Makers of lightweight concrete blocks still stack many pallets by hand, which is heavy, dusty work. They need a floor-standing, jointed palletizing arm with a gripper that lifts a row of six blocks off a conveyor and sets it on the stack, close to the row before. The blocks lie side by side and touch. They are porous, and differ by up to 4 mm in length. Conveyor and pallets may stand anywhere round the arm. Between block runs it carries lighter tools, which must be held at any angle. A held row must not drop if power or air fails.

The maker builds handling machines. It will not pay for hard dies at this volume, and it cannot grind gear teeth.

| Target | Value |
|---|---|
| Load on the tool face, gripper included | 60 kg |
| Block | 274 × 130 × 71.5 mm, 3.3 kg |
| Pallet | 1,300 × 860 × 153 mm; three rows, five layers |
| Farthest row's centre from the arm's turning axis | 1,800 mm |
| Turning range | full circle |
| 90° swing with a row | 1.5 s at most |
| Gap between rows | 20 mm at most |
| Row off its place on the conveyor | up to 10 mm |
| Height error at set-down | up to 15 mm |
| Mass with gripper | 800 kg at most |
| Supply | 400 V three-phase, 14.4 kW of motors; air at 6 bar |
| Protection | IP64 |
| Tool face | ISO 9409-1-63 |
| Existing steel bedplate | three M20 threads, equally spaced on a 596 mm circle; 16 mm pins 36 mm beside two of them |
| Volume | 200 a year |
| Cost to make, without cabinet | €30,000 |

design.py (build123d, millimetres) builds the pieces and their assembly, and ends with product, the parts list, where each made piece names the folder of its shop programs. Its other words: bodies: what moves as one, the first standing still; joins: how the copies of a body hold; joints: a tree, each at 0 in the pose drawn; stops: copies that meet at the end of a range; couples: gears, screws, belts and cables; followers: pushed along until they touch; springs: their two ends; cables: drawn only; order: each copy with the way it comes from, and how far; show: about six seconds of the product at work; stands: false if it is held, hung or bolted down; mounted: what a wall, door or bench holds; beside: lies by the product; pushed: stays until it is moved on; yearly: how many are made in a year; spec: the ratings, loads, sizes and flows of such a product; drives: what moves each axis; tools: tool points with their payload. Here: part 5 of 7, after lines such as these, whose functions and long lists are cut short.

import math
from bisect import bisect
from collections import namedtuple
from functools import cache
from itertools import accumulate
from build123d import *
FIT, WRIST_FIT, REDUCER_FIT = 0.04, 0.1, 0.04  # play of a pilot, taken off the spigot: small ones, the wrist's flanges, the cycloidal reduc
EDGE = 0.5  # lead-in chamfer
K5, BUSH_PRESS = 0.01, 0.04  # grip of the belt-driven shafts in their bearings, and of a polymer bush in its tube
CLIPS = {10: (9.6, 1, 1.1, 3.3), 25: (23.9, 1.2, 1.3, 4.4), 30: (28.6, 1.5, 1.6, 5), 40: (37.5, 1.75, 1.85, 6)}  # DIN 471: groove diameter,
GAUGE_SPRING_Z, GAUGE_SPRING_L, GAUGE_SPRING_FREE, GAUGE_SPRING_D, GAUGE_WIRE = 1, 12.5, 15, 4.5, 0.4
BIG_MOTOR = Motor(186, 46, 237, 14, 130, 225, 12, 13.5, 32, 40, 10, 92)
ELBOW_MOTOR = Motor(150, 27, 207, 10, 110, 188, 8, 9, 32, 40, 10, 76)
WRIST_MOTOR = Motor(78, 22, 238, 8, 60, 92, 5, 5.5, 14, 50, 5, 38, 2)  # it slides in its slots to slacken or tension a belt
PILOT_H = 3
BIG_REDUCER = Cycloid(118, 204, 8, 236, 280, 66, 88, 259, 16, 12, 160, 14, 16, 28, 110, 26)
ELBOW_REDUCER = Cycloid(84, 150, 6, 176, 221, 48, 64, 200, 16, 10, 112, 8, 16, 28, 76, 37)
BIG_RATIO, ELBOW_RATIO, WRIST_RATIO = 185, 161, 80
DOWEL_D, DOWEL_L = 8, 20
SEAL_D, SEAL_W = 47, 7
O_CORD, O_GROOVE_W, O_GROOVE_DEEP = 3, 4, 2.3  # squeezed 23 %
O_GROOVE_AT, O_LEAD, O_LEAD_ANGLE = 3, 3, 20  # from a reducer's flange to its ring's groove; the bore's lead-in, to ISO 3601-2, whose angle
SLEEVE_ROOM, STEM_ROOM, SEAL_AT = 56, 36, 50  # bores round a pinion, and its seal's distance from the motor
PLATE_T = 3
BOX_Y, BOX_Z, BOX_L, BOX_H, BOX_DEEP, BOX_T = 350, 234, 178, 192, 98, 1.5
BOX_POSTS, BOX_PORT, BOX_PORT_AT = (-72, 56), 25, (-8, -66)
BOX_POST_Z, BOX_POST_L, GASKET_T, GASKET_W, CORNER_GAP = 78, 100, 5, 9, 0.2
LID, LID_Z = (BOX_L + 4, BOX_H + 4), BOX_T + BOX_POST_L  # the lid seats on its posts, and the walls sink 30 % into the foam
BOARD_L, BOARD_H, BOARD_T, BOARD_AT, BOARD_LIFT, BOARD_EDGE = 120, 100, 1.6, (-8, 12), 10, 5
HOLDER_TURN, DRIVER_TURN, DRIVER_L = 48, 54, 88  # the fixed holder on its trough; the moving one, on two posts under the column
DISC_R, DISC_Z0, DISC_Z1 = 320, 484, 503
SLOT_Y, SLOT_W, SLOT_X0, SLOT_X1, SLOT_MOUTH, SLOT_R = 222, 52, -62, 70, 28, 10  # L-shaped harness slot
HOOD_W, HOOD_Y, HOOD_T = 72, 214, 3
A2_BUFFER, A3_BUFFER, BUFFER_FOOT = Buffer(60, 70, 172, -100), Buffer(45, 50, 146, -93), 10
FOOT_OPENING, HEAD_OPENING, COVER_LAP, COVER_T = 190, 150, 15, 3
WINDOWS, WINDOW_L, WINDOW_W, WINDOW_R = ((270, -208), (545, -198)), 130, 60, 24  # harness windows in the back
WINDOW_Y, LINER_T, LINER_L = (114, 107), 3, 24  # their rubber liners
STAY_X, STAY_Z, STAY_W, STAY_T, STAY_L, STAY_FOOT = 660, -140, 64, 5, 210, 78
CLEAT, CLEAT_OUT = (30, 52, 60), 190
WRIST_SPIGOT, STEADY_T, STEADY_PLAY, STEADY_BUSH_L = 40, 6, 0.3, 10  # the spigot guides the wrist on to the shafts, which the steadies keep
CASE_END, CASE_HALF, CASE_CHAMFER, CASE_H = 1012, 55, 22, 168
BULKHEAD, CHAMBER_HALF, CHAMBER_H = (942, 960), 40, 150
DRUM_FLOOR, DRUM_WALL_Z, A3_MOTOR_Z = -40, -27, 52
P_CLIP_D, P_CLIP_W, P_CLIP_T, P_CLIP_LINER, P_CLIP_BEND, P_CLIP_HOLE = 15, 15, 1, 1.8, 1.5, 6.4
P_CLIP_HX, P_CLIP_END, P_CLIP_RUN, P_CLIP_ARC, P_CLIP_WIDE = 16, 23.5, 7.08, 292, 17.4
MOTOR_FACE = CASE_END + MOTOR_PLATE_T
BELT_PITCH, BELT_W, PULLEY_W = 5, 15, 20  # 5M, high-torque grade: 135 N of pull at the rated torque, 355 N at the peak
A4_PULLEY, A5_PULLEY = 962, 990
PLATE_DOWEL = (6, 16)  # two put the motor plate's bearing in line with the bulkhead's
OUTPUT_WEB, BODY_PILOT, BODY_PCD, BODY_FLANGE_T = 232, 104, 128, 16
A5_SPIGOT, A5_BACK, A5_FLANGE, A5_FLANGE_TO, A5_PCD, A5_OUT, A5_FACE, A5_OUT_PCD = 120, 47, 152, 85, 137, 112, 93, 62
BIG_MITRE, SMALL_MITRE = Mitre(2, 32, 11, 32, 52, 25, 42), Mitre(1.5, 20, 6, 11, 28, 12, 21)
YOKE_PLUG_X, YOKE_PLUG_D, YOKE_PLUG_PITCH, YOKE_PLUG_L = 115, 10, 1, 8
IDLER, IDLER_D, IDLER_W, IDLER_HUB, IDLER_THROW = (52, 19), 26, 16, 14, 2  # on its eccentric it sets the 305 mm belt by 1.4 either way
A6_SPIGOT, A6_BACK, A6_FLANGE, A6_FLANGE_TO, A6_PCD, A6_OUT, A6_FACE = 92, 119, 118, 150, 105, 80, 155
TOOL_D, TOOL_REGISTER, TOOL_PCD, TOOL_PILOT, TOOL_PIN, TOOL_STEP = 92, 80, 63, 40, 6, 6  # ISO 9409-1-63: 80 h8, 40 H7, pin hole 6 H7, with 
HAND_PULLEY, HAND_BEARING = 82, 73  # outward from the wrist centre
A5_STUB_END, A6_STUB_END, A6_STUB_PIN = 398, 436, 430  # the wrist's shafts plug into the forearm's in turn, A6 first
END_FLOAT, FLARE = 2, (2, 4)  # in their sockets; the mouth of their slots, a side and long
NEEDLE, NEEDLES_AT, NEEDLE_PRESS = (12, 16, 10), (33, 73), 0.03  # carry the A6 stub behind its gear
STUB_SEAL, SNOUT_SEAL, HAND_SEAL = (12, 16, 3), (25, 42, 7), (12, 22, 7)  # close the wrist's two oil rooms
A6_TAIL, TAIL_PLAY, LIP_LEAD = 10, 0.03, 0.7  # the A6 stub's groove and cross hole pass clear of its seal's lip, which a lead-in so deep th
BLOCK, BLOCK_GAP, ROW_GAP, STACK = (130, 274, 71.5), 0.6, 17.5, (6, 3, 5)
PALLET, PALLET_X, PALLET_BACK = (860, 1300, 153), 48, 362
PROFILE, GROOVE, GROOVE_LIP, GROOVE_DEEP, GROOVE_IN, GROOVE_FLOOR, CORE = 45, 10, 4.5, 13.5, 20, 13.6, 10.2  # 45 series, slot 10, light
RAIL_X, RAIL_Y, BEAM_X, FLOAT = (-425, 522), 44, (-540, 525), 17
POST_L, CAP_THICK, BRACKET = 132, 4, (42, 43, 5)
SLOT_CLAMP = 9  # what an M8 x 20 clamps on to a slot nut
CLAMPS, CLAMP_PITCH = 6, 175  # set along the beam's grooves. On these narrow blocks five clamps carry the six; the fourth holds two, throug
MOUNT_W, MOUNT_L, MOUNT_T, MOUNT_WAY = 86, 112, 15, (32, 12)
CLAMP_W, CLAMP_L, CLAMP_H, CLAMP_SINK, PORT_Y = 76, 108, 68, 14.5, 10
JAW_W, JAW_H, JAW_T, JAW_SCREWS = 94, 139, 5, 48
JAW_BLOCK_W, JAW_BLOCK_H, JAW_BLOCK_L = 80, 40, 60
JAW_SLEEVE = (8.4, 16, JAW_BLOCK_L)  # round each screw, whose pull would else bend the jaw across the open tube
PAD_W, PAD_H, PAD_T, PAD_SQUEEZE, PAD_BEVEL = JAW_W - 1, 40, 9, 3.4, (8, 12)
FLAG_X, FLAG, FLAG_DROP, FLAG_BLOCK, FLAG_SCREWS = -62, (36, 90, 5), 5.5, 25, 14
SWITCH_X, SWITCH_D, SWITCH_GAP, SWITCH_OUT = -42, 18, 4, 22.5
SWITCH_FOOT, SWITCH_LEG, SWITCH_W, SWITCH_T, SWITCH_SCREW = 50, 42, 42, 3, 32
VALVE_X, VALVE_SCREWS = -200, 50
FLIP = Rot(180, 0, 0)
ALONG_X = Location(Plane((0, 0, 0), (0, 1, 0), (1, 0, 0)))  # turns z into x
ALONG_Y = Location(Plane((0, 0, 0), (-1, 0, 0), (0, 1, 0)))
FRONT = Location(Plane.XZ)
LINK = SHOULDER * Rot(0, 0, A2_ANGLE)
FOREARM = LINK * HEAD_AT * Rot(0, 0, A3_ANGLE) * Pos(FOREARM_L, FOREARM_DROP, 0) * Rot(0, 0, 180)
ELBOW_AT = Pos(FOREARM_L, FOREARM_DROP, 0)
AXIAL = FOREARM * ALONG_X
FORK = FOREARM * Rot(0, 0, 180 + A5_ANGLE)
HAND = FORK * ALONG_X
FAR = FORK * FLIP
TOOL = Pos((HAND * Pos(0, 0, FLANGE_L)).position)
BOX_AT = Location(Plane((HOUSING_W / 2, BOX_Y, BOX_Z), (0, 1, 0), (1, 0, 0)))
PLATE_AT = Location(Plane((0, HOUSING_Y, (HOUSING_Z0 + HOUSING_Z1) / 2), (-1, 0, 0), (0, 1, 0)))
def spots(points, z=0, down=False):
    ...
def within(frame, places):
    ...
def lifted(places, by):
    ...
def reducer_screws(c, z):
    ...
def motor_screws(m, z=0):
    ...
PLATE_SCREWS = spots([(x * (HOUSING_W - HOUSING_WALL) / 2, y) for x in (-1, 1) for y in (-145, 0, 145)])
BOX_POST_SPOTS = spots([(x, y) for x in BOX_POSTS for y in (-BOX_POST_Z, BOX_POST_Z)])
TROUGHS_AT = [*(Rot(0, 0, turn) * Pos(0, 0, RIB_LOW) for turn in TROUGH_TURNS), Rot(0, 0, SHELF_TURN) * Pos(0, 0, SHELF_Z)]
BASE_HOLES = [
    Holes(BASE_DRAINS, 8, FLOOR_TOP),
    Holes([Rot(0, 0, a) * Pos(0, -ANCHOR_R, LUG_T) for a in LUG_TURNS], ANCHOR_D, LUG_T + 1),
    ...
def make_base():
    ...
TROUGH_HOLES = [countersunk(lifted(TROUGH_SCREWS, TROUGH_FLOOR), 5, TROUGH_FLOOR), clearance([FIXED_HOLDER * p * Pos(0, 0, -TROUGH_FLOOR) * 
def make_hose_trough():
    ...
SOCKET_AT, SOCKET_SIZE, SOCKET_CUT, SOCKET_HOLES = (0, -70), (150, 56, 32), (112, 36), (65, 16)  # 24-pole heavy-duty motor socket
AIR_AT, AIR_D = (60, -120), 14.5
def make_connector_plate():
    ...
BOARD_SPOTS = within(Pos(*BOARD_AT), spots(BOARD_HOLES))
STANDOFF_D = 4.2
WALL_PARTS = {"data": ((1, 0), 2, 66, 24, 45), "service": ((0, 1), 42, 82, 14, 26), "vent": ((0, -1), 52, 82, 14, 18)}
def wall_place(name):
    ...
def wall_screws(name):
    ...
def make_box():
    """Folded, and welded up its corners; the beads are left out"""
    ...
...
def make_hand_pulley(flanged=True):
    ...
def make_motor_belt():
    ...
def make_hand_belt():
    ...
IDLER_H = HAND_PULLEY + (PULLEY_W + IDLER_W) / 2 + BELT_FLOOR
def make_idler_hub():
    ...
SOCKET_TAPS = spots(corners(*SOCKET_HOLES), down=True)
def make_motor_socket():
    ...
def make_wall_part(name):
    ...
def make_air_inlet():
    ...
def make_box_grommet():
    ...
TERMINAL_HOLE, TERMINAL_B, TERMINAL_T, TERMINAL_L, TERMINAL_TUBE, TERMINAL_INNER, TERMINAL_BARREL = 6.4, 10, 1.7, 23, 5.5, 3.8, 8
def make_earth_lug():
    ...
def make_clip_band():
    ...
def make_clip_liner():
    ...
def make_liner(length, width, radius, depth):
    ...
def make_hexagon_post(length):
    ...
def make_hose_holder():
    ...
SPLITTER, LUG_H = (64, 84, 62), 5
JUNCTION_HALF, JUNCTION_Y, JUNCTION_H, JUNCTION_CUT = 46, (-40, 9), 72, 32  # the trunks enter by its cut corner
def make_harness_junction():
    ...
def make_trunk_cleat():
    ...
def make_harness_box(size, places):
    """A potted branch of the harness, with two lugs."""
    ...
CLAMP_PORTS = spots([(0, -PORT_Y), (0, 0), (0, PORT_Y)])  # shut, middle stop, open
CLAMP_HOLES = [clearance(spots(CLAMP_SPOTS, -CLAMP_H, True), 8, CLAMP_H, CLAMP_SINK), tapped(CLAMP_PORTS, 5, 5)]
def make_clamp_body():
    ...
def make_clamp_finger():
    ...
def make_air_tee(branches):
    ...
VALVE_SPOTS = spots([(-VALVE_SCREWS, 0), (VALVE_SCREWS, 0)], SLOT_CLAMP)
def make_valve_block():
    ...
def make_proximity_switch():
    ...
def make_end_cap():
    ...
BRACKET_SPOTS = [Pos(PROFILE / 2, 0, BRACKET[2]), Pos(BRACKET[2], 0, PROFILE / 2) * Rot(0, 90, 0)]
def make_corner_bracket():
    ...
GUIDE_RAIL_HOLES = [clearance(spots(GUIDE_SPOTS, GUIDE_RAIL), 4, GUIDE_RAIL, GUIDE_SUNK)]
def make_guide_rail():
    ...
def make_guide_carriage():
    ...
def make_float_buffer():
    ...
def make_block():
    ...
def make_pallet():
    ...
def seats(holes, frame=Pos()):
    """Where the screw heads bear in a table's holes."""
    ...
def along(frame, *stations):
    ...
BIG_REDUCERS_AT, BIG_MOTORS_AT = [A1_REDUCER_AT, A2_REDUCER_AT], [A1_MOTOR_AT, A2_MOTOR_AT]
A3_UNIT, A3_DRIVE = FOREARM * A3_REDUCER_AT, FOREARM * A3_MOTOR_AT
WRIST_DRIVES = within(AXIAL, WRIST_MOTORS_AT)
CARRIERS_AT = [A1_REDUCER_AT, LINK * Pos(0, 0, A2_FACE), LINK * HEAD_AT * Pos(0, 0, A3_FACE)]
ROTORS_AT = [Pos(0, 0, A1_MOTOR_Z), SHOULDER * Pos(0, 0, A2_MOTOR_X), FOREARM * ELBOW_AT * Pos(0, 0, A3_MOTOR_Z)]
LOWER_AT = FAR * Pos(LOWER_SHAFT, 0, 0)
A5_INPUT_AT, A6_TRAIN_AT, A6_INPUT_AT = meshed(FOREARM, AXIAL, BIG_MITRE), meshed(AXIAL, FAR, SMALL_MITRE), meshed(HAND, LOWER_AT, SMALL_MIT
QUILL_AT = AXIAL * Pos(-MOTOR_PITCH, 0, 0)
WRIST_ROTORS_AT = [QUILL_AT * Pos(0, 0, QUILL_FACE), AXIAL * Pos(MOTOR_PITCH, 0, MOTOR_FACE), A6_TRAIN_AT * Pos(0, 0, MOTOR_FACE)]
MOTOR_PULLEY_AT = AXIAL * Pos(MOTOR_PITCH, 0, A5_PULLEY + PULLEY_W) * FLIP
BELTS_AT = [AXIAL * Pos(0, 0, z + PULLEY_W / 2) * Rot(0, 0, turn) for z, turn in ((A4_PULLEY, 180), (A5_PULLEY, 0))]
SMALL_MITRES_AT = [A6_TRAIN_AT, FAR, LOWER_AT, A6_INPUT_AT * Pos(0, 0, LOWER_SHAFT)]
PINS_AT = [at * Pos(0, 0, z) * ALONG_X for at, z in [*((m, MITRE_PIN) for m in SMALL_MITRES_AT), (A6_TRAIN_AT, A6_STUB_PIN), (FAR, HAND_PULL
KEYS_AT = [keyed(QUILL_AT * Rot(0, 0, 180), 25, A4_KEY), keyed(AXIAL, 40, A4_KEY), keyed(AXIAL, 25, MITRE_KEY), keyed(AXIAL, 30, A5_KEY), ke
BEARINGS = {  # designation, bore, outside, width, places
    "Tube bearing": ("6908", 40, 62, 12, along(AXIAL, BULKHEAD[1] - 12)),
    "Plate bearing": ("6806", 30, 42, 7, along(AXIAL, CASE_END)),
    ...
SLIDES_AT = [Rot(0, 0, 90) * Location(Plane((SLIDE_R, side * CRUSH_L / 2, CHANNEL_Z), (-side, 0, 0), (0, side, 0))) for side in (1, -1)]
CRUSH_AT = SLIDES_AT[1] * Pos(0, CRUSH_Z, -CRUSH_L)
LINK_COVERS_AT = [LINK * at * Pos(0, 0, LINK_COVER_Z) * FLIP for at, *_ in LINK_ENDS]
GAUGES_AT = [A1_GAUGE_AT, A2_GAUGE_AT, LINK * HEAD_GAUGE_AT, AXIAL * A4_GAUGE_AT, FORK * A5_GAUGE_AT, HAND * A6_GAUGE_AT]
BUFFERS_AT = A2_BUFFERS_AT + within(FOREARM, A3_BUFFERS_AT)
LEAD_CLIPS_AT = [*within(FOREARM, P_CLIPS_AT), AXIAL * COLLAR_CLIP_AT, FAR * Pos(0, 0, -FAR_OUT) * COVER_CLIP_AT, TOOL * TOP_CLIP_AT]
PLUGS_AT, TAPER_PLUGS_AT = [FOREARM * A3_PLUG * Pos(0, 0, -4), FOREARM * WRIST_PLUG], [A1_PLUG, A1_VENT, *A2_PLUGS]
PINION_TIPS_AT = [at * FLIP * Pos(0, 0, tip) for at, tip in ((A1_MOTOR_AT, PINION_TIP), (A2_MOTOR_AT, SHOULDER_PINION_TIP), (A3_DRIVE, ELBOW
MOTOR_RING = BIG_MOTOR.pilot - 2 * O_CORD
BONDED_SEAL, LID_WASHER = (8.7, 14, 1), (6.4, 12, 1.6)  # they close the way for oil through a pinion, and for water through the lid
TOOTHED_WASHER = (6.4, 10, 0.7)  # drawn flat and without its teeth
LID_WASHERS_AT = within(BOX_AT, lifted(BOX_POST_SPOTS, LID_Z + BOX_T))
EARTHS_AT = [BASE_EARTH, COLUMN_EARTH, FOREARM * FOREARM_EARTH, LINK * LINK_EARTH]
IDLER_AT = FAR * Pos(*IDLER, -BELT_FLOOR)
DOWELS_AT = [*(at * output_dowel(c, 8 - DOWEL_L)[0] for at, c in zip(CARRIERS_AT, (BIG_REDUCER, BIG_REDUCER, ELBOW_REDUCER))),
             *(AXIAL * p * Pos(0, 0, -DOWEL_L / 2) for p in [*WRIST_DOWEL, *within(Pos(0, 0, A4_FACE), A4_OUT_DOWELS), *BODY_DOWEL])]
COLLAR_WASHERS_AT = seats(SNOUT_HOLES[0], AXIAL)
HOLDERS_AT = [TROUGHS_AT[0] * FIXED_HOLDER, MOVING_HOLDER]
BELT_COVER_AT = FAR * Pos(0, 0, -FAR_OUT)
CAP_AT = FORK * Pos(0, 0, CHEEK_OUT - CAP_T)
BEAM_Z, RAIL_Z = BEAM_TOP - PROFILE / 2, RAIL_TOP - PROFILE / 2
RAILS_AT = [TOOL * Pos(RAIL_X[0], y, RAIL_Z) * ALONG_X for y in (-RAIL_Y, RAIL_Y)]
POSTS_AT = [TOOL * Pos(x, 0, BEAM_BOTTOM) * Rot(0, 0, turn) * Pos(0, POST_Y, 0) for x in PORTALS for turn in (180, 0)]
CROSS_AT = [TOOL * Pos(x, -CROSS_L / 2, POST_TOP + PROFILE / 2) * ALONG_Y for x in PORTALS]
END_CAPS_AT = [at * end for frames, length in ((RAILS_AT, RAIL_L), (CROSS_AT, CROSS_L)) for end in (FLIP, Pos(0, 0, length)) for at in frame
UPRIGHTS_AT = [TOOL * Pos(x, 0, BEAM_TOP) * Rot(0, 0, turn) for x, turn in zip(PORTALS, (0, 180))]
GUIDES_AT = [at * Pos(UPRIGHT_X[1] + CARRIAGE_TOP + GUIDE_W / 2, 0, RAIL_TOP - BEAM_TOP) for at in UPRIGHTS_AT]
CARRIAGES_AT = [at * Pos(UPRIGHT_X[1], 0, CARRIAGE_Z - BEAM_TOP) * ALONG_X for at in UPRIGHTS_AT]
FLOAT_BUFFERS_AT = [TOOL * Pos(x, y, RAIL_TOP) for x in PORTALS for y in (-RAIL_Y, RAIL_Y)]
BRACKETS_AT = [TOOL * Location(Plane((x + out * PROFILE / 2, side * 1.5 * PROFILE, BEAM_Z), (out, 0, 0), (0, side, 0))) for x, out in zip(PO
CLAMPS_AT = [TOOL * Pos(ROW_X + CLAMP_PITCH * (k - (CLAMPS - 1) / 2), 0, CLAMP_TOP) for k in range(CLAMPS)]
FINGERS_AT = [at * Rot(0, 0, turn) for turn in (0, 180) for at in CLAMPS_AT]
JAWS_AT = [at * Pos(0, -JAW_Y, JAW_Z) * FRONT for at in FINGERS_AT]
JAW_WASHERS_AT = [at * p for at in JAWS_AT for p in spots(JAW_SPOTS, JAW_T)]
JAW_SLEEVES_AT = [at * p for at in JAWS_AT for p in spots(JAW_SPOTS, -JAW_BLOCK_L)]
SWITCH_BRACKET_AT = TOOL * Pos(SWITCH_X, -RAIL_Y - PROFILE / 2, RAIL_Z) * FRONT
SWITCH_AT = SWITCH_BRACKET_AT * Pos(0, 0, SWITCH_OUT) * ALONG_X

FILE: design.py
FLAG_AT = TOOL * Pos(FLAG_X - FLAG[2], -1.5 * PROFILE - FLAG[0] / 2, BEAM_Z) * ALONG_X
VALVE_AT = TOOL * Pos(VALVE_X, 1.5 * PROFILE, BEAM_Z) * ALONG_Y
WASHER, POST_WASHER = (8.4, 16, 1.6), (8.4, 21, 4)

TOP_SCREWS_AT = seats(TOP_HOLES[1], TOOL)
GUIDE_SCREWS_AT = [p for at in GUIDES_AT for p in seats(GUIDE_HOLES[1], at)]
SIDE_SCREWS_AT = [*seats(FLAG_BLOCK_HOLES[1], FLAG_AT), *within(VALVE_AT, VALVE_SPOTS)]
POST_SCREWS_AT = [at * POST_HOLES[0].places[0] for at in POSTS_AT]
BRACKET_SCREWS_AT = [at * p for p in BRACKET_SPOTS for at in BRACKETS_AT]
CLAMP_SCREWS_AT = [p for at in CLAMPS_AT for p in seats(CLAMP_HOLES[0], at)]
SWITCH_WASHER_AT = SWITCH_BRACKET_AT * Pos(SWITCH_SCREW, 0, SWITCH_T)


def slot_nuts(screws, clamped, groove=(1, 0, 0)):
    """The nuts in the groove under these screws."""
    return [Location(Plane(p.position, groove, way(p))) * Pos(0, 0, -clamped - GROOVE_LIP) for p in screws]


RAIL_NUTS_AT = slot_nuts(TOP_SCREWS_AT + GUIDE_SCREWS_AT, SLOT_CLAMP) + slot_nuts([SWITCH_WASHER_AT], SWITCH_T) + slot_nuts(FLOAT_BUFFERS_AT, 0)
BEAM_NUTS_AT = [*slot_nuts(SIDE_SCREWS_AT, SLOT_CLAMP), *slot_nuts(POST_SCREWS_AT, PROFILE), *slot_nuts(BRACKET_SCREWS_AT[:4], BRACKET[2]), *slot_nuts(UPRIGHTS_AT, 0),
                *slot_nuts(CLAMP_SCREWS_AT, CLAMP_H - CLAMP_SINK + MOUNT_T)]
POST_NUTS_AT = slot_nuts(BRACKET_SCREWS_AT[4:], BRACKET[2], (0, 0, 1))

# Class 12.9 at the reducers and 10.9 elsewhere. All but the earth screws are set with threadlocker, which also seals the through holes
SCREWS = {  # standard, thread, length, places
    "Reducer screw": ("ISO4762", 12, 40, [at * p for at in BIG_REDUCERS_AT for p in reducer_screws(BIG_REDUCER, BIG_REDUCER.flange_from)]),
    "Carrier screw": ("ISO4762", 16, 55, seats(COLUMN_HOLES[2]) + seats(LINK_HOLES[2], LINK)),
    "Motor screw": ("ISO4762", 12, 30, [at * p for at in BIG_MOTORS_AT for p in motor_screws(BIG_MOTOR, BIG_MOTOR.flange)]),
    "Pinion screw": ("ISO4762", 8, 100, lifted(PINION_TIPS_AT[:1], BONDED_SEAL[2])),
    "Shoulder pinion screw": ("ISO4762", 8, 130, lifted(PINION_TIPS_AT[1:2], BONDED_SEAL[2])),
    "Elbow pinion screw": ("ISO4762", 8, 120, lifted(PINION_TIPS_AT[2:], BONDED_SEAL[2])),
    "Elbow reducer screw": ("ISO4762", 10, 35, within(A3_UNIT, reducer_screws(ELBOW_REDUCER, ELBOW_REDUCER.flange_from))),
    "Elbow carrier screw": ("ISO4762", 16, 40, seats(LINK_HOLES[5], LINK)),
    "Elbow motor screw": ("ISO4762", 8, 25, within(A3_DRIVE, motor_screws(ELBOW_MOTOR, ELBOW_MOTOR.flange))),
    "Slide screw": ("ISO10642", 5, 20, [at * SLIDE_HOLES[0].places[0] for at in SLIDES_AT]),
    "Trough screw": ("ISO10642", 5, 16, [p for at in TROUGHS_AT for p in seats(TROUGH_HOLES[0], at)]),
    "Holder screw": ("ISO7380", 6, 12, seats(TROUGH_HOLES[1], TROUGHS_AT[0])),
    "Driver screw": ("ISO10642", 6, 30, seats(COLUMN_HOLES[-1])),
    "Plate screw": ("ISO7380", 5, 12, within(PLATE_AT, lifted(PLATE_SCREWS, PLATE_T))),
    "Socket screw": ("ISO7380", 4, 8, within(PLATE_AT * Pos(*SOCKET_AT), SOCKET_TAPS)),
    "Wall screw": ("ISO7380", 4, 8, [BOX_AT * wall_place(name) * p for name in WALL_PARTS for p in lifted(wall_screws(name), BOX_T)]),
    "Board screw": ("ISO7380", 3, 6, within(BOX_AT, lifted(BOARD_SPOTS, BOARD_LIFT + BOARD_T))),
    "Lid screw": ("ISO7380", 6, 12, lifted(LID_WASHERS_AT, LID_WASHER[2])),
    "Earth screw": ("ISO4762", 6, 10, lifted(EARTHS_AT, TERMINAL_T + TOOTHED_WASHER[2])),
    "Clip screw": ("ISO7380", 6, 12, [at * Pos(P_CLIP_HX, 0, 2 * P_CLIP_T + 0.2) for at in LEAD_CLIPS_AT]),
    "Hood screw": ("ISO7380", 6, 12, within(HOOD_AT, lifted(HOOD_SCREWS, HOOD_T))),
    "Harness screw": ("ISO4762", 6, 12, within(SPLITTER_AT, lifted(SPLITTER_SCREWS, LUG_H))),
    "Junction screw": ("ISO4762", 6, 80, within(FOREARM * JUNCTION_AT, lifted(JUNCTION_SCREWS, JUNCTION_H))),
    "Stay screw": ("ISO4762", 8, 20, within(LINK * STAY_AT, lifted(STAY_SCREWS, STAY_T))),
    "Cleat screw": ("ISO4762", 6, 65, within(LINK * STAY_AT * CLEAT_AT, lifted(CLEAT_SCREWS, CLEAT[2]))),
    "Buffer screw": ("ISO4762", 6, 20, lifted(BUFFERS_AT, BUFFER_FOOT)),
    "Hatch screw": ("ISO7380", 5, 10, [FOREARM * at * p for at in HATCHES_AT for p in lifted(HATCH_SCREWS, COVER_T)]),
    "Gauge post screw": ("ISO4762", 4, 35, seats(GAUGE_POST_HOLES[0], HAND * GAUGE_POST_AT)),
    "Cover screw": ("ISO7380", 5, 10, [at * p for at, end in zip(LINK_COVERS_AT, LINK_ENDS) for p in cover_screws(end[4], COVER_T)]),
    "Motor plate screw": ("ISO4762", 6, 25, seats(MOTOR_PLATE_HOLES[0], AXIAL)),
    "Quill screw": ("ISO4762", 5, 30, within(WRIST_DRIVES[0], motor_screws(WRIST_MOTOR, WRIST_MOTOR.flange))),
    "Wrist motor screw": ("ISO4762", 5, 20, [at * p for at in WRIST_DRIVES[1:] for p in motor_screws(WRIST_MOTOR, WRIST_MOTOR.flange)]),
    "Pulley screw": ("ISO4026", 5, 6, [MOTOR_PULLEY_AT * PULLEY_SCREW * Pos(0, 0, -1.01)]),
    "Tube screw": ("ISO4026", 4, 5, lifted(seats(A6_TUBE_HOLES[0], A6_TRAIN_AT), 2)),
    "Wrist screw": ("ISO4762", 8, 40, seats(FOREARM_HOLES[2], FOREARM)),
    "Ring screw": ("ISO4762", 6, 40, seats(FRONT_RING_HOLES[0], AXIAL)),
    "Hub screw": ("ISO4762", 4, 16, seats(A4_HUB_HOLES[0], AXIAL)),
    "Collar screw": ("ISO4762", 8, 40, lifted(COLLAR_WASHERS_AT, WASHER[2])),
    "Body screw": ("ISO4762", 10, 35, within(AXIAL, lifted(BODY_SCREWS, BODY_FLANGE_T))),
    "A5 reducer screw": ("ISO4762", 6, 25, seats(A5_CASE_HOLES[0], FOREARM)),
    "Fork screw": ("ISO4762", 8, 30, seats(FORK_HOLES[0], FORK)),
    "Cap screw": ("ISO10642", 5, 16, seats(CAP_HOLES[0], CAP_AT)),
    "Trunnion screw": ("ISO4762", 5, 20, seats(TRUNNION_HOLES[0], FOREARM * FLIP)),
    "Cartridge screw": ("ISO4762", 4, 12, seats(CARTRIDGE_HOLES[0], LOWER_AT)),
    "Idler screw": ("ISO7380", 5, 35, [IDLER_AT * Pos(IDLER_THROW, 0, IDLER_H)]),
    "Belt cover screw": ("ISO4762", 5, 16, seats(FAR_COVER_HOLES[0], BELT_COVER_AT)),
    "A6 reducer screw": ("ISO4762", 5, 16, seats(A6_CASE_HOLES[0], HAND)),
    "Flange screw": ("ISO4762", 6, 20, seats(TOOL_FLANGE_HOLES[0], HAND)),
    "Adapter screw": ("ISO4762", 6, 50, seats(TOP_HOLES[0], TOOL)),
    "Top screw": ("ISO4762", 8, 20, TOP_SCREWS_AT),
    "Guide screw": ("ISO4762", 8, 20, GUIDE_SCREWS_AT),
    "Guide rail screw": ("ISO4762", 4, 20, [p for at in UPRIGHTS_AT for p in seats(GUIDE_RAIL_HOLES[0], at * GUIDE_RAIL_AT)]),
    "Carriage screw": ("ISO4762", 4, 25, [p for at in GUIDES_AT for p in seats(GUIDE_HOLES[0], at)]),
    "Side screw": ("ISO4762", 8, 20, SIDE_SCREWS_AT),
    "Post screw": ("ISO7380", 8, 60, lifted(POST_SCREWS_AT, POST_WASHER[2])),
    "Bracket screw": ("ISO4762", 8, 16, BRACKET_SCREWS_AT),
    "Core screw": ("ISO4762", 12, 50, [p for at in CROSS_AT for p in seats(CROSS_HOLES[0], at)]),
    "Rod screw": ("ISO4762", 8, 130, [p for at in CROSS_AT for p in seats(CROSS_HOLES[1], at)]),
    "Clamp screw": ("ISO4762", 8, 80, CLAMP_SCREWS_AT),
    "Jaw screw": ("ISO4762", 8, 80, lifted(JAW_WASHERS_AT, WASHER[2])),
    "Switch screw": ("ISO7380", 8, 16, along(SWITCH_WASHER_AT, WASHER[2])),
    "Flag screw": ("ISO4762", 6, 12, within(FLAG_AT, spots(FLAG_SPOTS, FLAG[2]))),
}

ROW_Y = TOOL.position.Y
BLOCKS_AT = [Pos(PALLET_X + (BLOCK[0] + BLOCK_GAP) * (k - (STACK[0] - 1) / 2), ROW_Y - (BLOCK[1] + ROW_GAP) * row, PALLET[2] + BLOCK[2] * layer)
             for layer in range(STACK[2]) for row in range(STACK[1])[::-1] for k in range(STACK[0])]


def screws(name):
    return [p * make_screw(*SCREWS[name][:3]) for p in SCREWS[name][3]]


def rings(name, make):
    return [p * make(*BEARINGS[name][1:4]) for p in BEARINGS[name][4]]


if __name__ == "__main__":
    assembly = Compound(children=[
        Pos(0, 0, 0) * make_base(),  # Base-1
        PLATE_AT * make_connector_plate(),  # Connector plate-1
        PLATE_AT * Pos(*SOCKET_AT, PLATE_T) * make_motor_socket(),  # Motor socket-1
        PLATE_AT * Pos(*AIR_AT, PLATE_T) * make_air_inlet(),  # Air inlet-1
        PLATE_AT * Pos(*AIR_AT, -5) * make_nut(14, 17, 5),  # Air inlet nut-1
        BOX_AT * make_box(),  # Box-1
        BOX_AT * Pos(*BOX_PORT_AT) * make_box_grommet(),  # Box grommet-1
        *[p * make_hexagon_post(BOX_POST_L) for p in within(BOX_AT, lifted(BOX_POST_SPOTS, BOX_T))],  # Box post
        *[p * make_ring(3, STANDOFF_D, BOARD_LIFT) for p in within(BOX_AT, BOARD_SPOTS)],  # Board standoff
        BOX_AT * Pos(*BOARD_AT, BOARD_LIFT) * make_resolver_board(),  # Resolver board-1
        BOX_AT * wall_place("data") * make_wall_part("data"),  # Data socket-1
        BOX_AT * wall_place("service") * make_wall_part("service"),  # Probe socket-1
        BOX_AT * wall_place("vent") * make_wall_part("vent"),  # Box vent-1
        BOX_AT * Pos(0, 0, LID_Z - GASKET_T) * make_box_gasket(),  # Box gasket-1
        BOX_AT * Pos(0, 0, LID_Z) * make_box_lid(),  # Box lid-1
        *[p * make_ring(*LID_WASHER) for p in LID_WASHERS_AT],  # Lid washer
        *[p * make_earth_lug() for p in EARTHS_AT],  # Earth lug
        *[p * make_ring(*TOOTHED_WASHER) for p in lifted(EARTHS_AT, TERMINAL_T)],  # Toothed washer
        *[p * make_slide_plate() for p in SLIDES_AT],  # Slide plate
        CRUSH_AT * make_crush_buffer(),  # Crush buffer-1
        *[p * make_hose_trough() for p in TROUGHS_AT],  # Hose trough
        *[p * make_hose_holder() for p in HOLDERS_AT],  # Hose holder
        *[p * make_hexagon_post(DRIVER_L) for p in DRIVER_POSTS_AT],  # Driver post
        Pos(0, 0, 0) * make_column(),  # Column-1
        *[p * make_screw_cap() for p in lifted(COLUMN_HOLES[2].places, -EDGE)],  # Screw cap
        Pos((SLOT_X0 + SLOT_X1) / 2, SLOT_Y, DISC_Z1) * make_liner(SLOT_X1 - SLOT_X0, SLOT_W, SLOT_R, DISC_Z1 - DISC_Z0),  # Slot grommet-1
        HOOD_AT * make_slot_cover(),  # Slot cover-1
        *[p * make_a2_buffer() for p in BUFFERS_AT[:2]],  # A2 buffer
        SPLITTER_AT * make_harness_box(SPLITTER, SPLITTER_SCREWS),  # Harness splitter-1
        *[p * make_cycloid_case(BIG_REDUCER) for p in BIG_REDUCERS_AT],  # Main reducer case
        *[p * make_cycloid_carrier(BIG_REDUCER) for p in CARRIERS_AT[:2]],  # Main reducer carrier
        *[p * make_cycloid_sun(BIG_REDUCER) for p in BIG_REDUCERS_AT],  # Main reducer sun
        A3_UNIT * make_cycloid_case(ELBOW_REDUCER),  # Elbow reducer case-1
        CARRIERS_AT[2] * make_cycloid_carrier(ELBOW_REDUCER),  # Elbow reducer carrier-1
        A3_UNIT * make_cycloid_sun(ELBOW_REDUCER),  # Elbow reducer sun-1
        *[p * make_motor_case(BIG_MOTOR) for p in BIG_MOTORS_AT],  # Main motor case
        *[p * make_stator(BIG_MOTOR) for p in BIG_MOTORS_AT],  # Main motor stator
        *[p * make_brake(BIG_MOTOR) for p in BIG_MOTORS_AT],  # Main motor brake
        *[p * make_resolver(BIG_MOTOR) for p in BIG_MOTORS_AT],  # Main motor resolver
        *[p * make_rotor(BIG_MOTOR) for p in ROTORS_AT[:2]],  # Main motor rotor
        A3_DRIVE * make_motor_case(ELBOW_MOTOR),  # Elbow motor case-1
        A3_DRIVE * make_stator(ELBOW_MOTOR),  # Elbow motor stator-1
        A3_DRIVE * make_brake(ELBOW_MOTOR),  # Elbow motor brake-1
        A3_DRIVE * make_resolver(ELBOW_MOTOR),  # Elbow motor resolver-1
        ROTORS_AT[2] * make_rotor(ELBOW_MOTOR),  # Elbow motor rotor-1
        *[p * make_motor_case(WRIST_MOTOR) for p in WRIST_DRIVES],  # Wrist motor case
        *[p * make_stator(WRIST_MOTOR) for p in WRIST_DRIVES],  # Wrist motor stator
        *[p * make_brake(WRIST_MOTOR) for p in WRIST_DRIVES],  # Wrist motor brake
        *[p * make_resolver(WRIST_MOTOR) for p in WRIST_DRIVES],  # Wrist motor resolver
        *[p * make_rotor(WRIST_MOTOR) for p in WRIST_ROTORS_AT],  # Wrist motor rotor
        ROTORS_AT[0] * FLIP * make_input_pinion(),  # Input pinion-1
        ROTORS_AT[1] * FLIP * make_shoulder_pinion(),  # Shoulder pinion-1
        ROTORS_AT[2] * FLIP * make_elbow_pinion(),  # Elbow pinion-1
        *[p * make_shaft_seal() for p in [at * FLIP * Pos(0, 0, SEAL_AT + 0.5) for at in BIG_MOTORS_AT] + along(FOREARM * ELBOW_AT * FLIP, -DRUM_FLOOR - SEAL_W - 0.5)],  # Shaft seal
        *[p * make_o_ring(BIG_REDUCER.seal + 1) for p in lifted(BIG_REDUCERS_AT, O_GROOVE_DEEP - O_CORD / 2)],  # Main O-ring
        A3_UNIT * Pos(0, 0, O_GROOVE_DEEP - O_CORD / 2) * make_o_ring(ELBOW_REDUCER.seal + 1),  # Elbow O-ring-1
        *[p * make_o_ring(BIG_REDUCER.body - 5) for p in lifted(BIG_REDUCERS_AT, BIG_REDUCER.seat + O_GROOVE_AT + O_GROOVE_W / 2)],  # Main case O-ring
        A3_UNIT * Pos(0, 0, ELBOW_REDUCER.seat + O_GROOVE_AT + O_GROOVE_W / 2) * make_o_ring(ELBOW_REDUCER.body - 5),  # Elbow case O-ring-1
        *[p * make_o_ring(MOTOR_RING) for p in lifted(BIG_MOTORS_AT, -PILOT_H - O_GROOVE_DEEP / 2)],  # Motor O-ring
        *[p * make_ring(*BONDED_SEAL) for p in PINION_TIPS_AT],  # Bonded seal
        *[p * make_dowel(DOWEL_D, DOWEL_L) for p in DOWELS_AT],  # Dowel
        *[p * make_pull_dowel() for p in within(FORK, lifted(A5_DOWELS, A5_FACE - 8))],  # Pull dowel
        *[p * make_oil_plug() for p in PLUGS_AT],  # Oil plug
        *[p * make_taper_plug() for p in TAPER_PLUGS_AT],  # Taper plug
        FORK * YOKE_PLUG * make_taper_plug(YOKE_PLUG_D, YOKE_PLUG_L),  # Yoke plug-1
        *[p * make_zero_gauge() for p in GAUGES_AT],  # Zero gauge
        *[p * make_gauge_pin() for p in GAUGES_AT],  # Gauge pin
        *[p * make_gauge_spring() for p in lifted(GAUGES_AT, GAUGE_SPRING_Z)],  # Gauge spring
        *[p * make_e_clip() for at in GAUGES_AT for p in along(at, *GAUGE_CLIPS_Z)],  # Gauge clip
        LINK * make_link_arm(),  # Link arm-1
        *[LINK * Pos(x, -y, z) * FRONT * make_liner(WINDOW_L, WINDOW_W, WINDOW_R, LINER_L) for (x, z), y in zip(WINDOWS, WINDOW_Y)],  # Window grommet
        LINK_COVERS_AT[0] * make_shoulder_cover(),  # Shoulder cover-1
        LINK_COVERS_AT[1] * make_elbow_cover(),  # Elbow cover-1
        LINK * STAY_AT * make_trunk_stay(),  # Trunk stay-1
        LINK * STAY_AT * CLEAT_AT * make_trunk_cleat(),  # Trunk cleat-1
        *[p * make_a3_buffer() for p in BUFFERS_AT[2:]],  # A3 buffer
        FOREARM * make_forearm(),  # Forearm-1
        FOREARM * JUNCTION_AT * make_harness_junction(),  # Harness junction-1
        *[p * make_hatch_cover() for p in within(FOREARM, HATCHES_AT)],  # Hatch cover
        *[p * make_clip_band() for p in LEAD_CLIPS_AT],  # Clip band

        *[p * make_clip_liner() for p in LEAD_CLIPS_AT],  # Clip liner
        AXIAL * make_motor_plate(),  # Motor plate-1
        *[p * make_dowel(*PLATE_DOWEL) for p in within(AXIAL, spots(CASE_DOWELS, CASE_END - PLATE_DOWEL[1] / 2))],  # Plate dowel
        QUILL_AT * make_quill(),  # Quill-1
        QUILL_AT * make_quill_shaft(),  # Quill shaft-1
        QUILL_AT * Pos(0, 0, A4_PULLEY) * Rot(0, 0, 180) * make_quill_pulley(),  # Quill pulley-1
        AXIAL * make_a4_tube(),  # A4 tube-1
        AXIAL * make_a5_tube(),  # A5 tube-1
        A6_TRAIN_AT * make_a6_tube(),  # A6 tube-1
        AXIAL * make_tube_steady(),  # Tube steady-1
        AXIAL * Pos(0, 0, A5_STUB_END + END_FLOAT) * make_ring(30 + STEADY_PLAY, 32 + BUSH_PRESS, STEADY_BUSH_L, 0.3),  # A5 steady bush-1
        AXIAL * Pos(0, 0, A6_STUB_END + END_FLOAT) * make_ring(20 + STEADY_PLAY, 22 + BUSH_PRESS, STEADY_BUSH_L, 0.3),  # A6 steady bush-1
        MOTOR_PULLEY_AT * make_motor_pulley(),  # Motor pulley-1
        AXIAL * Pos(0, 0, A4_PULLEY) * make_tube_pulley(40),  # A4 pulley-1
        AXIAL * Pos(0, 0, A5_PULLEY + PULLEY_W) * FLIP * make_tube_pulley(30),  # A5 pulley-1
        *[p * make_motor_belt() for p in BELTS_AT],  # Motor belt
        *[p * make_key() for p in KEYS_AT],  # Key
        *[p * make_circlip(40) for p in along(AXIAL, BULKHEAD[1] - 12 - CLIPS[40][1], A4_PULLEY + PULLEY_W)],  # Circlip 40
        AXIAL * Pos(0, 0, A5_PULLEY - CLIPS[30][1]) * make_circlip(30),  # Circlip 30-1
        *[p * make_circlip(25) for p in along(AXIAL, BIG_MITRE.front - CLIPS[25][1], OUTPUT_WEB + 4) + along(A5_INPUT_AT, BIG_MITRE.front - CLIPS[25][1]) + along(QUILL_AT, MOTOR_FACE)],  # Circlip 25
        A6_TRAIN_AT * Pos(0, 0, A5_STUB_END) * make_ring(*STUB_SPACER),  # Stub spacer-1
        A6_TRAIN_AT * Pos(0, 0, A5_STUB_END + STUB_SPACER[2]) * make_circlip(A6_TAIL),  # Circlip 10-1
        *[p * make_ring(NEEDLE[0] + FIT, *NEEDLE[1:], 0.3) for p in along(AXIAL, *NEEDLES_AT)],  # Needle bearing
        AXIAL * Pos(0, 0, STUB_SEAL_END) * FLIP * make_shaft_seal(*STUB_SEAL),  # Stub seal-1
        AXIAL * Pos(0, 0, SNOUT_SEAL_END) * FLIP * make_shaft_seal(*SNOUT_SEAL),  # Snout seal-1
        *[p * FLIP * make_shaft_seal(*HAND_SEAL) for p in lifted([FAR, LOWER_AT], HAND_SEAL_END)],  # Hand seal
        AXIAL * make_wrist_neck(),  # Wrist neck-1
        AXIAL * make_front_ring(),  # Front ring-1
        AXIAL * make_a4_case(),  # A4 reducer case-1
        AXIAL * make_a4_output(),  # A4 reducer output-1
        AXIAL * make_a4_input(),  # A4 reducer input-1
        AXIAL * make_a4_hub(),  # A4 hub-1
        AXIAL * make_output_collar(),  # Output collar-1
        AXIAL * make_bearing_snout(),  # Bearing snout-1
        *[p * make_ring(*WASHER) for p in COLLAR_WASHERS_AT],  # Collar washer
        AXIAL * make_a5_stub(),  # A5 stub-1
        A6_TRAIN_AT * make_a6_stub(),  # A6 stub-1
        FOREARM * make_wrist_body(),  # Wrist body-1
        FOREARM * make_a5_case(),  # A5 reducer case-1
        FORK * make_a5_output(),  # A5 reducer output-1
        A5_INPUT_AT * make_a5_input(),  # A5 reducer input-1
        *[p * make_mitre_gear(BIG_MITRE) for p in (AXIAL, A5_INPUT_AT)],  # Large mitre gear
        *[p * make_mitre_gear(SMALL_MITRE) for p in SMALL_MITRES_AT],  # Small mitre gear
        *[p * make_spring_pin() for p in PINS_AT],  # Spring pin
        FORK * make_fork(),  # Fork-1
        CAP_AT * make_cheek_cap(),  # Cheek cap-1
        FOREARM * FLIP * make_trunnion(),  # Trunnion-1
        LOWER_AT * make_cartridge(),  # Cartridge-1
        *[p * make_hand_shaft() for p in (FAR, LOWER_AT)],  # Hand shaft
        FAR * Pos(0, 0, HAND_PULLEY) * make_hand_pulley(),  # Hand pulley-1
        LOWER_AT * Pos(0, 0, HAND_PULLEY) * make_hand_pulley(False),  # Plain pulley-1
        FAR * Pos(0, 0, HAND_PULLEY + PULLEY_W / 2) * make_hand_belt(),  # Hand belt-1
        IDLER_AT * make_idler_hub(),  # Idler hub-1
        IDLER_AT * Pos(0, 0, IDLER_H - IDLER_W) * make_ring(IDLER_HUB + 0.1, IDLER_D, IDLER_W, 0.3),  # Idler roller-1
        BELT_COVER_AT * make_belt_cover(),  # Belt cover-1
        HAND * make_a6_case(),  # A6 reducer case-1
        HAND * make_a6_output(),  # A6 reducer output-1
        A6_INPUT_AT * make_a6_input(),  # A6 reducer input-1
        HAND * make_tool_flange(),  # Tool flange-1
        HAND * TOOL_SPOTS[0] * Pos(0, 0, A6_FACE - 10) * make_dowel(TOOL_PIN, 16),  # Flange dowel-1
        HAND * GAUGE_POST_AT * make_gauge_post(),  # Gauge post-1
        *[ring for ring in rings("Tube bearing", make_inner_ring)],  # Tube bearing inner
        *[ring for ring in rings("Tube bearing", make_outer_ring)],  # Tube bearing outer
        *[ring for ring in rings("Plate bearing", make_inner_ring)],  # Plate bearing inner
        *[ring for ring in rings("Plate bearing", make_outer_ring)],  # Plate bearing outer
        *[ring for ring in rings("Snout bearing", make_inner_ring)],  # Snout bearing inner
        *[ring for ring in rings("Snout bearing", make_outer_ring)],  # Snout bearing outer
        *[ring for ring in rings("Stub bearing", make_inner_ring)],  # Stub bearing inner
        *[ring for ring in rings("Stub bearing", make_outer_ring)],  # Stub bearing outer
        *[ring for ring in rings("Tail bearing", make_inner_ring)],  # Tail bearing inner
        *[ring for ring in rings("Tail bearing", make_outer_ring)],  # Tail bearing outer
        *[ring for ring in rings("Quill bearing", make_inner_ring)],  # Quill bearing inner
        *[ring for ring in rings("Quill bearing", make_outer_ring)],  # Quill bearing outer
        *[ring for ring in rings("Hand bearing", make_inner_ring)],  # Hand bearing inner
        *[ring for ring in rings("Hand bearing", make_outer_ring)],  # Hand bearing outer
        *[ring for ring in rings("Cheek bearing", make_inner_ring)],  # Cheek bearing inner
        *[ring for ring in rings("Cheek bearing", make_outer_ring)],  # Cheek bearing outer
        TOOL * make_adapter(),  # Adapter-1
        TOOL * ADAPTER_SPOTS[0] * Pos(0, 0, -33) * make_dowel(TOOL_PIN, 40),  # Tool dowel-1
        TOOL * make_top_plate(),  # Top plate-1
        *[p * make_rail() for p in RAILS_AT],  # Rail
        TOOL * Pos(BEAM_X[0], 0, BEAM_Z) * ALONG_X * make_beam(),  # Beam-1
        *[p * make_post() for p in POSTS_AT],  # Post
        *[p * make_ring(*POST_WASHER) for p in POST_SCREWS_AT],  # Post washer
        *[p * make_cross_member() for p in CROSS_AT],  # Cross member
        *[p * make_end_cap() for p in END_CAPS_AT],  # End cap
        *[p * make_corner_bracket() for p in BRACKETS_AT],  # Corner bracket
        *[p * make_guide_plate() for p in GUIDES_AT],  # Guide plate
        *[p * make_guide_carriage() for p in CARRIAGES_AT],  # Guide carriage
        *[p * GUIDE_RAIL_AT * make_guide_rail() for p in UPRIGHTS_AT],  # Guide rail
        *[p * make_float_buffer() for p in FLOAT_BUFFERS_AT],  # Float buffer
        *[p * make_guide_upright() for p in UPRIGHTS_AT],  # Guide upright
        *[p * make_slot_nut() for p in RAIL_NUTS_AT + BEAM_NUTS_AT + POST_NUTS_AT],  # Slot nut
        *[p * Pos(0, 0, MOUNT_T) * FLIP * make_clamp_mount() for p in CLAMPS_AT],  # Clamp mount
        *[p * make_clamp_body() for p in CLAMPS_AT],  # Clamp body
        *[p * make_clamp_finger() for p in FINGERS_AT[:CLAMPS]],  # Front finger
        *[p * make_clamp_finger() for p in FINGERS_AT[CLAMPS:]],  # Rear finger
        *[at * p * make_air_tee(2) for at in CLAMPS_AT[:-1] for p in CLAMP_PORTS],  # Air tee
        *[p * make_air_tee(1) for p in within(CLAMPS_AT[-1], CLAMP_PORTS)],  # Air elbow
        *[p * make_jaw_block() for p in JAWS_AT],  # Jaw block
        *[p * make_ring(*JAW_SLEEVE) for p in JAW_SLEEVES_AT],  # Jaw sleeve
        *[p * make_jaw() for p in JAWS_AT],  # Jaw
        *[p * Pos(0, JAW_BLOCK_H / 2 - JAW_H, -PAD_T) * make_jaw_pad() for p in JAWS_AT],  # Jaw pad
        *[p * make_ring(*WASHER) for p in [*JAW_WASHERS_AT, SWITCH_WASHER_AT]],  # Washer
        SWITCH_BRACKET_AT * make_switch_bracket(),  # Switch bracket-1
        SWITCH_AT * Pos(0, 0, FLAG_X + SWITCH_GAP - SWITCH_X) * make_proximity_switch(),  # Proximity switch-1
        *[p * make_nut(SWITCH_D, 24, 4) for p in along(SWITCH_AT, -4, SWITCH_T)],  # Switch nut
        FLAG_AT * make_flag_block(),  # Flag block-1
        FLAG_AT * make_flag(),  # Flag-1
        VALVE_AT * make_valve_block(),  # Valve block-1
        *[screw for screw in screws("Reducer screw")],  # Reducer screw
        *[screw for screw in screws("Carrier screw")],  # Carrier screw
        *[screw for screw in screws("Motor screw")],  # Motor screw
        *[screw for screw in screws("Pinion screw")],  # Pinion screw
        *[screw for screw in screws("Shoulder pinion screw")],  # Shoulder pinion screw
        *[screw for screw in screws("Elbow pinion screw")],  # Elbow pinion screw
        *[screw for screw in screws("Elbow reducer screw")],  # Elbow reducer screw
        *[screw for screw in screws("Elbow carrier screw")],  # Elbow carrier screw
        *[screw for screw in screws("Elbow motor screw")],  # Elbow motor screw
        *[screw for screw in screws("Slide screw")],  # Slide screw
        *[screw for screw in screws("Trough screw")],  # Trough screw
        *[screw for screw in screws("Holder screw")],  # Holder screw
        *[screw for screw in screws("Driver screw")],  # Driver screw
        *[screw for screw in screws("Plate screw")],  # Plate screw
        *[screw for screw in screws("Socket screw")],  # Socket screw
        *[screw for screw in screws("Wall screw")],  # Wall screw
        *[screw for screw in screws("Board screw")],  # Board screw
        *[screw for screw in screws("Lid screw")],  # Lid screw
        *[screw for screw in screws("Earth screw")],  # Earth screw
        *[screw for screw in screws("Clip screw")],  # Clip screw
        *[screw for screw in screws("Hood screw")],  # Hood screw
        *[screw for screw in screws("Harness screw")],  # Harness screw
        *[screw for screw in screws("Junction screw")],  # Junction screw
        *[screw for screw in screws("Stay screw")],  # Stay screw
        *[screw for screw in screws("Cleat screw")],  # Cleat screw
        *[screw for screw in screws("Buffer screw")],  # Buffer screw
        *[screw for screw in screws("Hatch screw")],  # Hatch screw
        *[screw for screw in screws("Gauge post screw")],  # Gauge post screw
        *[screw for screw in screws("Cover screw")],  # Cover screw
        *[screw for screw in screws("Motor plate screw")],  # Motor plate screw
        *[screw for screw in screws("Quill screw")],  # Quill screw
        *[screw for screw in screws("Wrist motor screw")],  # Wrist motor screw
        *[screw for screw in screws("Pulley screw")],  # Pulley screw
        *[screw for screw in screws("Tube screw")],  # Tube screw
        *[screw for screw in screws("Wrist screw")],  # Wrist screw
        *[screw for screw in screws("Ring screw")],  # Ring screw
        *[screw for screw in screws("Hub screw")],  # Hub screw
        *[screw for screw in screws("Collar screw")],  # Collar screw
        *[screw for screw in screws("Body screw")],  # Body screw
        *[screw for screw in screws("A5 reducer screw")],  # A5 reducer screw
        *[screw for screw in screws("Fork screw")],  # Fork screw
        *[screw for screw in screws("Cap screw")],  # Cap screw
        *[screw for screw in screws("Trunnion screw")],  # Trunnion screw
        *[screw for screw in screws("Cartridge screw")],  # Cartridge screw
        *[screw for screw in screws("Idler screw")],  # Idler screw
        *[screw for screw in screws("Belt cover screw")],  # Belt cover screw
        *[screw for screw in screws("A6 reducer screw")],  # A6 reducer screw
        *[screw for screw in screws("Flange screw")],  # Flange screw
        *[screw for screw in screws("Adapter screw")],  # Adapter screw
        *[screw for screw in screws("Top screw")],  # Top screw
        *[screw for screw in screws("Guide screw")],  # Guide screw
        *[screw for screw in screws("Guide rail screw")],  # Guide rail screw
        *[screw for screw in screws("Carriage screw")],  # Carriage screw
        *[screw for screw in screws("Side screw")],  # Side screw
        *[screw for screw in screws("Post screw")],  # Post screw
        *[screw for screw in screws("Bracket screw")],  # Bracket screw
        *[screw for screw in screws("Core screw")],  # Core screw
        *[screw for screw in screws("Rod screw")],  # Rod screw
        *[screw for screw in screws("Clamp screw")],  # Clamp screw
        *[screw for screw in screws("Jaw screw")],  # Jaw screw
        *[screw for screw in screws("Switch screw")],  # Switch screw
        *[screw for screw in screws("Flag screw")],  # Flag screw
        Pos(PALLET_X, ROW_Y + PALLET_BACK - PALLET[1] / 2, 0) * make_pallet(),  # Pallet-1
        *[p * make_block() for p in BLOCKS_AT],  # Block
    ])


# ================================================================ the product
YELLOW, GREY, DARK, MOTOR_GREY = "#f2a900 paint", "#6f6f6f paint", "#45474a anodised aluminium", "#3a3a3a paint"
IRON, CAST_AL, AL, PROFILE_AL, STEEL, SHEET = "ductile iron", "aluminium A356", "aluminium 6061-T6", "aluminium 6063-T6", "steel C45", "steel DC01"
MADE = {  # material, finish, tables of holes with threads
    "Base": (IRON, GREY, BASE_HOLES),
    "Connector plate": (SHEET, GREY, []),
    "Box": (SHEET, GREY, []),
    "Box lid": (SHEET, GREY, []),
    "Box gasket": ("foam", "black rubber", []),
    "Resolver board": ("FR4", "green plastic", []),
    "Slide plate": ("structural steel S355", "blackened steel", []),
    "Crush buffer": ("HDPE", "white plastic", CRUSH_HOLES),
    "Gauge pin": ("stainless steel 303", "stainless steel", []),
    "Column": (IRON, YELLOW, COLUMN_HOLES),
    "Slot cover": (SHEET, YELLOW, []),
    "A2 buffer": ("TPU", "black plastic", []),
    "Zero gauge": ("free-cutting steel 11SMnPb30", YELLOW, []),
    "Input pinion": ("case-hardening steel 16MnCr5", "steel", []),
    "Elbow pinion": ("case-hardening steel 16MnCr5", "steel", []),
    "Link arm": (IRON, YELLOW, LINK_HOLES),
    "Shoulder cover": (SHEET, YELLOW, []),
    "Elbow cover": (SHEET, YELLOW, []),
    "A3 buffer": ("TPU", "black plastic", []),
    "Forearm": (CAST_AL, YELLOW, FOREARM_HOLES),
    "Motor plate": (AL, YELLOW, MOTOR_PLATE_HOLES),
    "A4 tube": (STEEL, "steel", []),
    "A5 tube": (STEEL, "steel", []),
    "A6 tube": (STEEL, "steel", []),
    "A5 stub": (STEEL, "steel", []),
    "A6 stub": (STEEL, "steel", []),
    "Hand shaft": (STEEL, "steel", []),
    "Wrist neck": (AL, YELLOW, NECK_HOLES),
    "Front ring": (AL, YELLOW, FRONT_RING_HOLES),
    "Output collar": (AL, YELLOW, OUTPUT_HOLES),
    "Bearing snout": (AL, "aluminium", []),
    "A4 hub": (STEEL, "steel", []),
    "Wrist body": (CAST_AL, YELLOW, BODY_HOLES),
    "Fork": (CAST_AL, YELLOW, FORK_HOLES),
    "Belt cover": (AL, YELLOW, FAR_COVER_HOLES),
    "Cheek cap": (AL, YELLOW, []),
    "Trunnion": (STEEL, "steel", []),
    "Cartridge": (AL, "aluminium", []),
    "Tool flange": ("alloy steel 42CrMo4", YELLOW, TOOL_FLANGE_HOLES),
    "Adapter": (AL, DARK, []),
    "Top plate": (AL, DARK, []),
    "Rail": (PROFILE_AL, "aluminium", []),
    "Beam": (PROFILE_AL, "aluminium", []),
    "Post": (PROFILE_AL, "aluminium", POST_HOLES),
    "Cross member": (PROFILE_AL, "aluminium", []),
    "Guide plate": (AL, DARK, []),
    "Guide upright": (AL, "aluminium", UPRIGHT_HOLES),
    "Clamp mount": (AL, DARK, []),
    "Jaw block": (PROFILE_AL, DARK, []),
    "Jaw": (AL, "#c9a000 paint", []),
    "Jaw pad": ("foam", "black rubber", []),
    "Switch bracket": (SHEET, "#45474a paint", []),
    "Flag block": (AL, DARK, FLAG_BLOCK_HOLES),
    "Flag": ("mild steel S235", "#45474a paint", []),
    "Gauge spring": ("stainless steel 304", "stainless steel", []),
    "Gauge post": (AL, YELLOW, GAUGE_POST_HOLES),
    "Trunk stay": ("mild steel S235", YELLOW, STAY_HOLES),
    "Hatch cover": (SHEET, YELLOW, []),
    "Tube steady": ("acetal (POM)", "white plastic", []),
    "Shoulder pinion": ("case-hardening steel 16MnCr5", "steel", []),
    "Quill": (AL, YELLOW, []),
    "Quill shaft": (STEEL, "steel", []),
    "Hose trough": (AL, "anodised aluminium", []),
}
STUDS = {"Zero gauge": thread(Pos(0, 0, -2), 8, 8, True)}
PIECES = {name: {"folder": name.lower().replace(" ", "_"), "material": material, "finish": finish, "threads": threads(holes) + ([STUDS[name]] if name in STUDS else [])}
          for name, (material, finish, holes) in MADE.items()}


def buy(name, what, material, finish, grams, tapped_holes=(), **more):
    PIECES[name] = {"bought": what, "material": material, "finish": finish, "grams": grams, **({"threads": list(tapped_holes)} if tapped_holes else {}), **more}


for size, m, rating, grams in (("Main", BIG_MOTOR, "4.2 kW 15.5 A, 20 Nm at 2000 rpm", 24000), ("Elbow", ELBOW_MOTOR, "3 kW 7.5 A, 9.5 Nm at 3000 rpm", 15000), ("Wrist", WRIST_MOTOR, "1 kW 2.5 A, 3.2 Nm at 3000 rpm", 5000)):
    unit = f"AC servo motor 400 V {rating}, 4500 rpm at most, with 24 V holding brake, resolver and winding thermistor"
    buy(f"{size} motor case", unit, "aluminium", MOTOR_GREY, 0.2 * grams)
    buy(f"{size} motor stator", unit, "electrical steel", "copper", 0.45 * grams)
    buy(f"{size} motor rotor", unit, "steel", "steel", 0.22 * grams, threads(shaft_end(m)))
    buy(f"{size} motor brake", unit, "steel", "blackened steel", 0.11 * grams)
    buy(f"{size} motor resolver", unit, "steel", "zinc steel", 0.02 * grams)
for size, c, rating, grams in (("Main", BIG_REDUCER, f"{BIG_RATIO}:1, 3136 Nm", 38000), ("Elbow", ELBOW_REDUCER, f"{ELBOW_RATIO}:1, 1225 Nm", 13900)):
    unit = f"two-stage cycloidal reducer {rating}, with main bearings and output seal"
    buy(f"{size} reducer case", unit, "steel", "blackened steel", 0.32 * grams)
    buy(f"{size} reducer carrier", unit, "steel", "steel", 0.68 * grams - SUN_GRAMS, threads(carrier_holes(c)))
    buy(f"{size} reducer sun", unit, "steel", "steel", SUN_GRAMS)
for axis, kind, grams, out, drive in (("A4", "size 40, hollow shaft, 268 Nm", 7400, A4_OUTPUT_HOLES, A4_INPUT_HOLES), ("A5", "size 40, flat, 268 Nm", 4600, A5_OUTPUT_HOLES, []), ("A6", "size 32, flat, 153 Nm", 2100, A6_OUTPUT_HOLES, [])):
    unit = f"high-torque strain wave reducer {WRIST_RATIO}:1, {kind}, sealed, with cross-roller bearing"
    buy(f"{axis} reducer case", unit, "steel", YELLOW, 0.48 * grams)
    buy(f"{axis} reducer output", unit, "steel", YELLOW, 0.44 * grams, threads(out))
    buy(f"{axis} reducer input", unit, "steel", "steel", 0.08 * grams, threads(drive))
for name, (code, bore, outside, width, _) in BEARINGS.items():
    for ring in ("inner", "outer"):
        buy(f"{name} {ring}", f"ball bearing {code}-2RS C3, {bore} x {outside} x {width}", "bearing steel", "steel", round((0.0014 if ring == "inner" else 0.0034) * (outside**2 - bore**2) * width, 1))
for d, grams in ((10, 0.35), (25, 1.8), (30, 3.3), (40, 6)):
    buy(f"Circlip {d}", f"shaft circlip DIN 471 {d} x {CLIPS[d][1]}, groove {CLIPS[d][0]} x {CLIPS[d][2]}", "spring steel", "blackened spring steel", grams, flexible=True)
PIECES |= {name: {"bought": f"{standard} M{m}x{length}"} for name, (standard, m, length, _) in SCREWS.items()}
for name in ("Jaw screw", "Post screw", "Switch screw"):
    PIECES[name]["finish"] = "zinc steel"
PIECES |= {"Plate dowel": {"bought": "ISO2338 {}x{}".format(*PLATE_DOWEL)}, "Motor O-ring": {"bought": f"ORING {MOTOR_RING}x3"}}
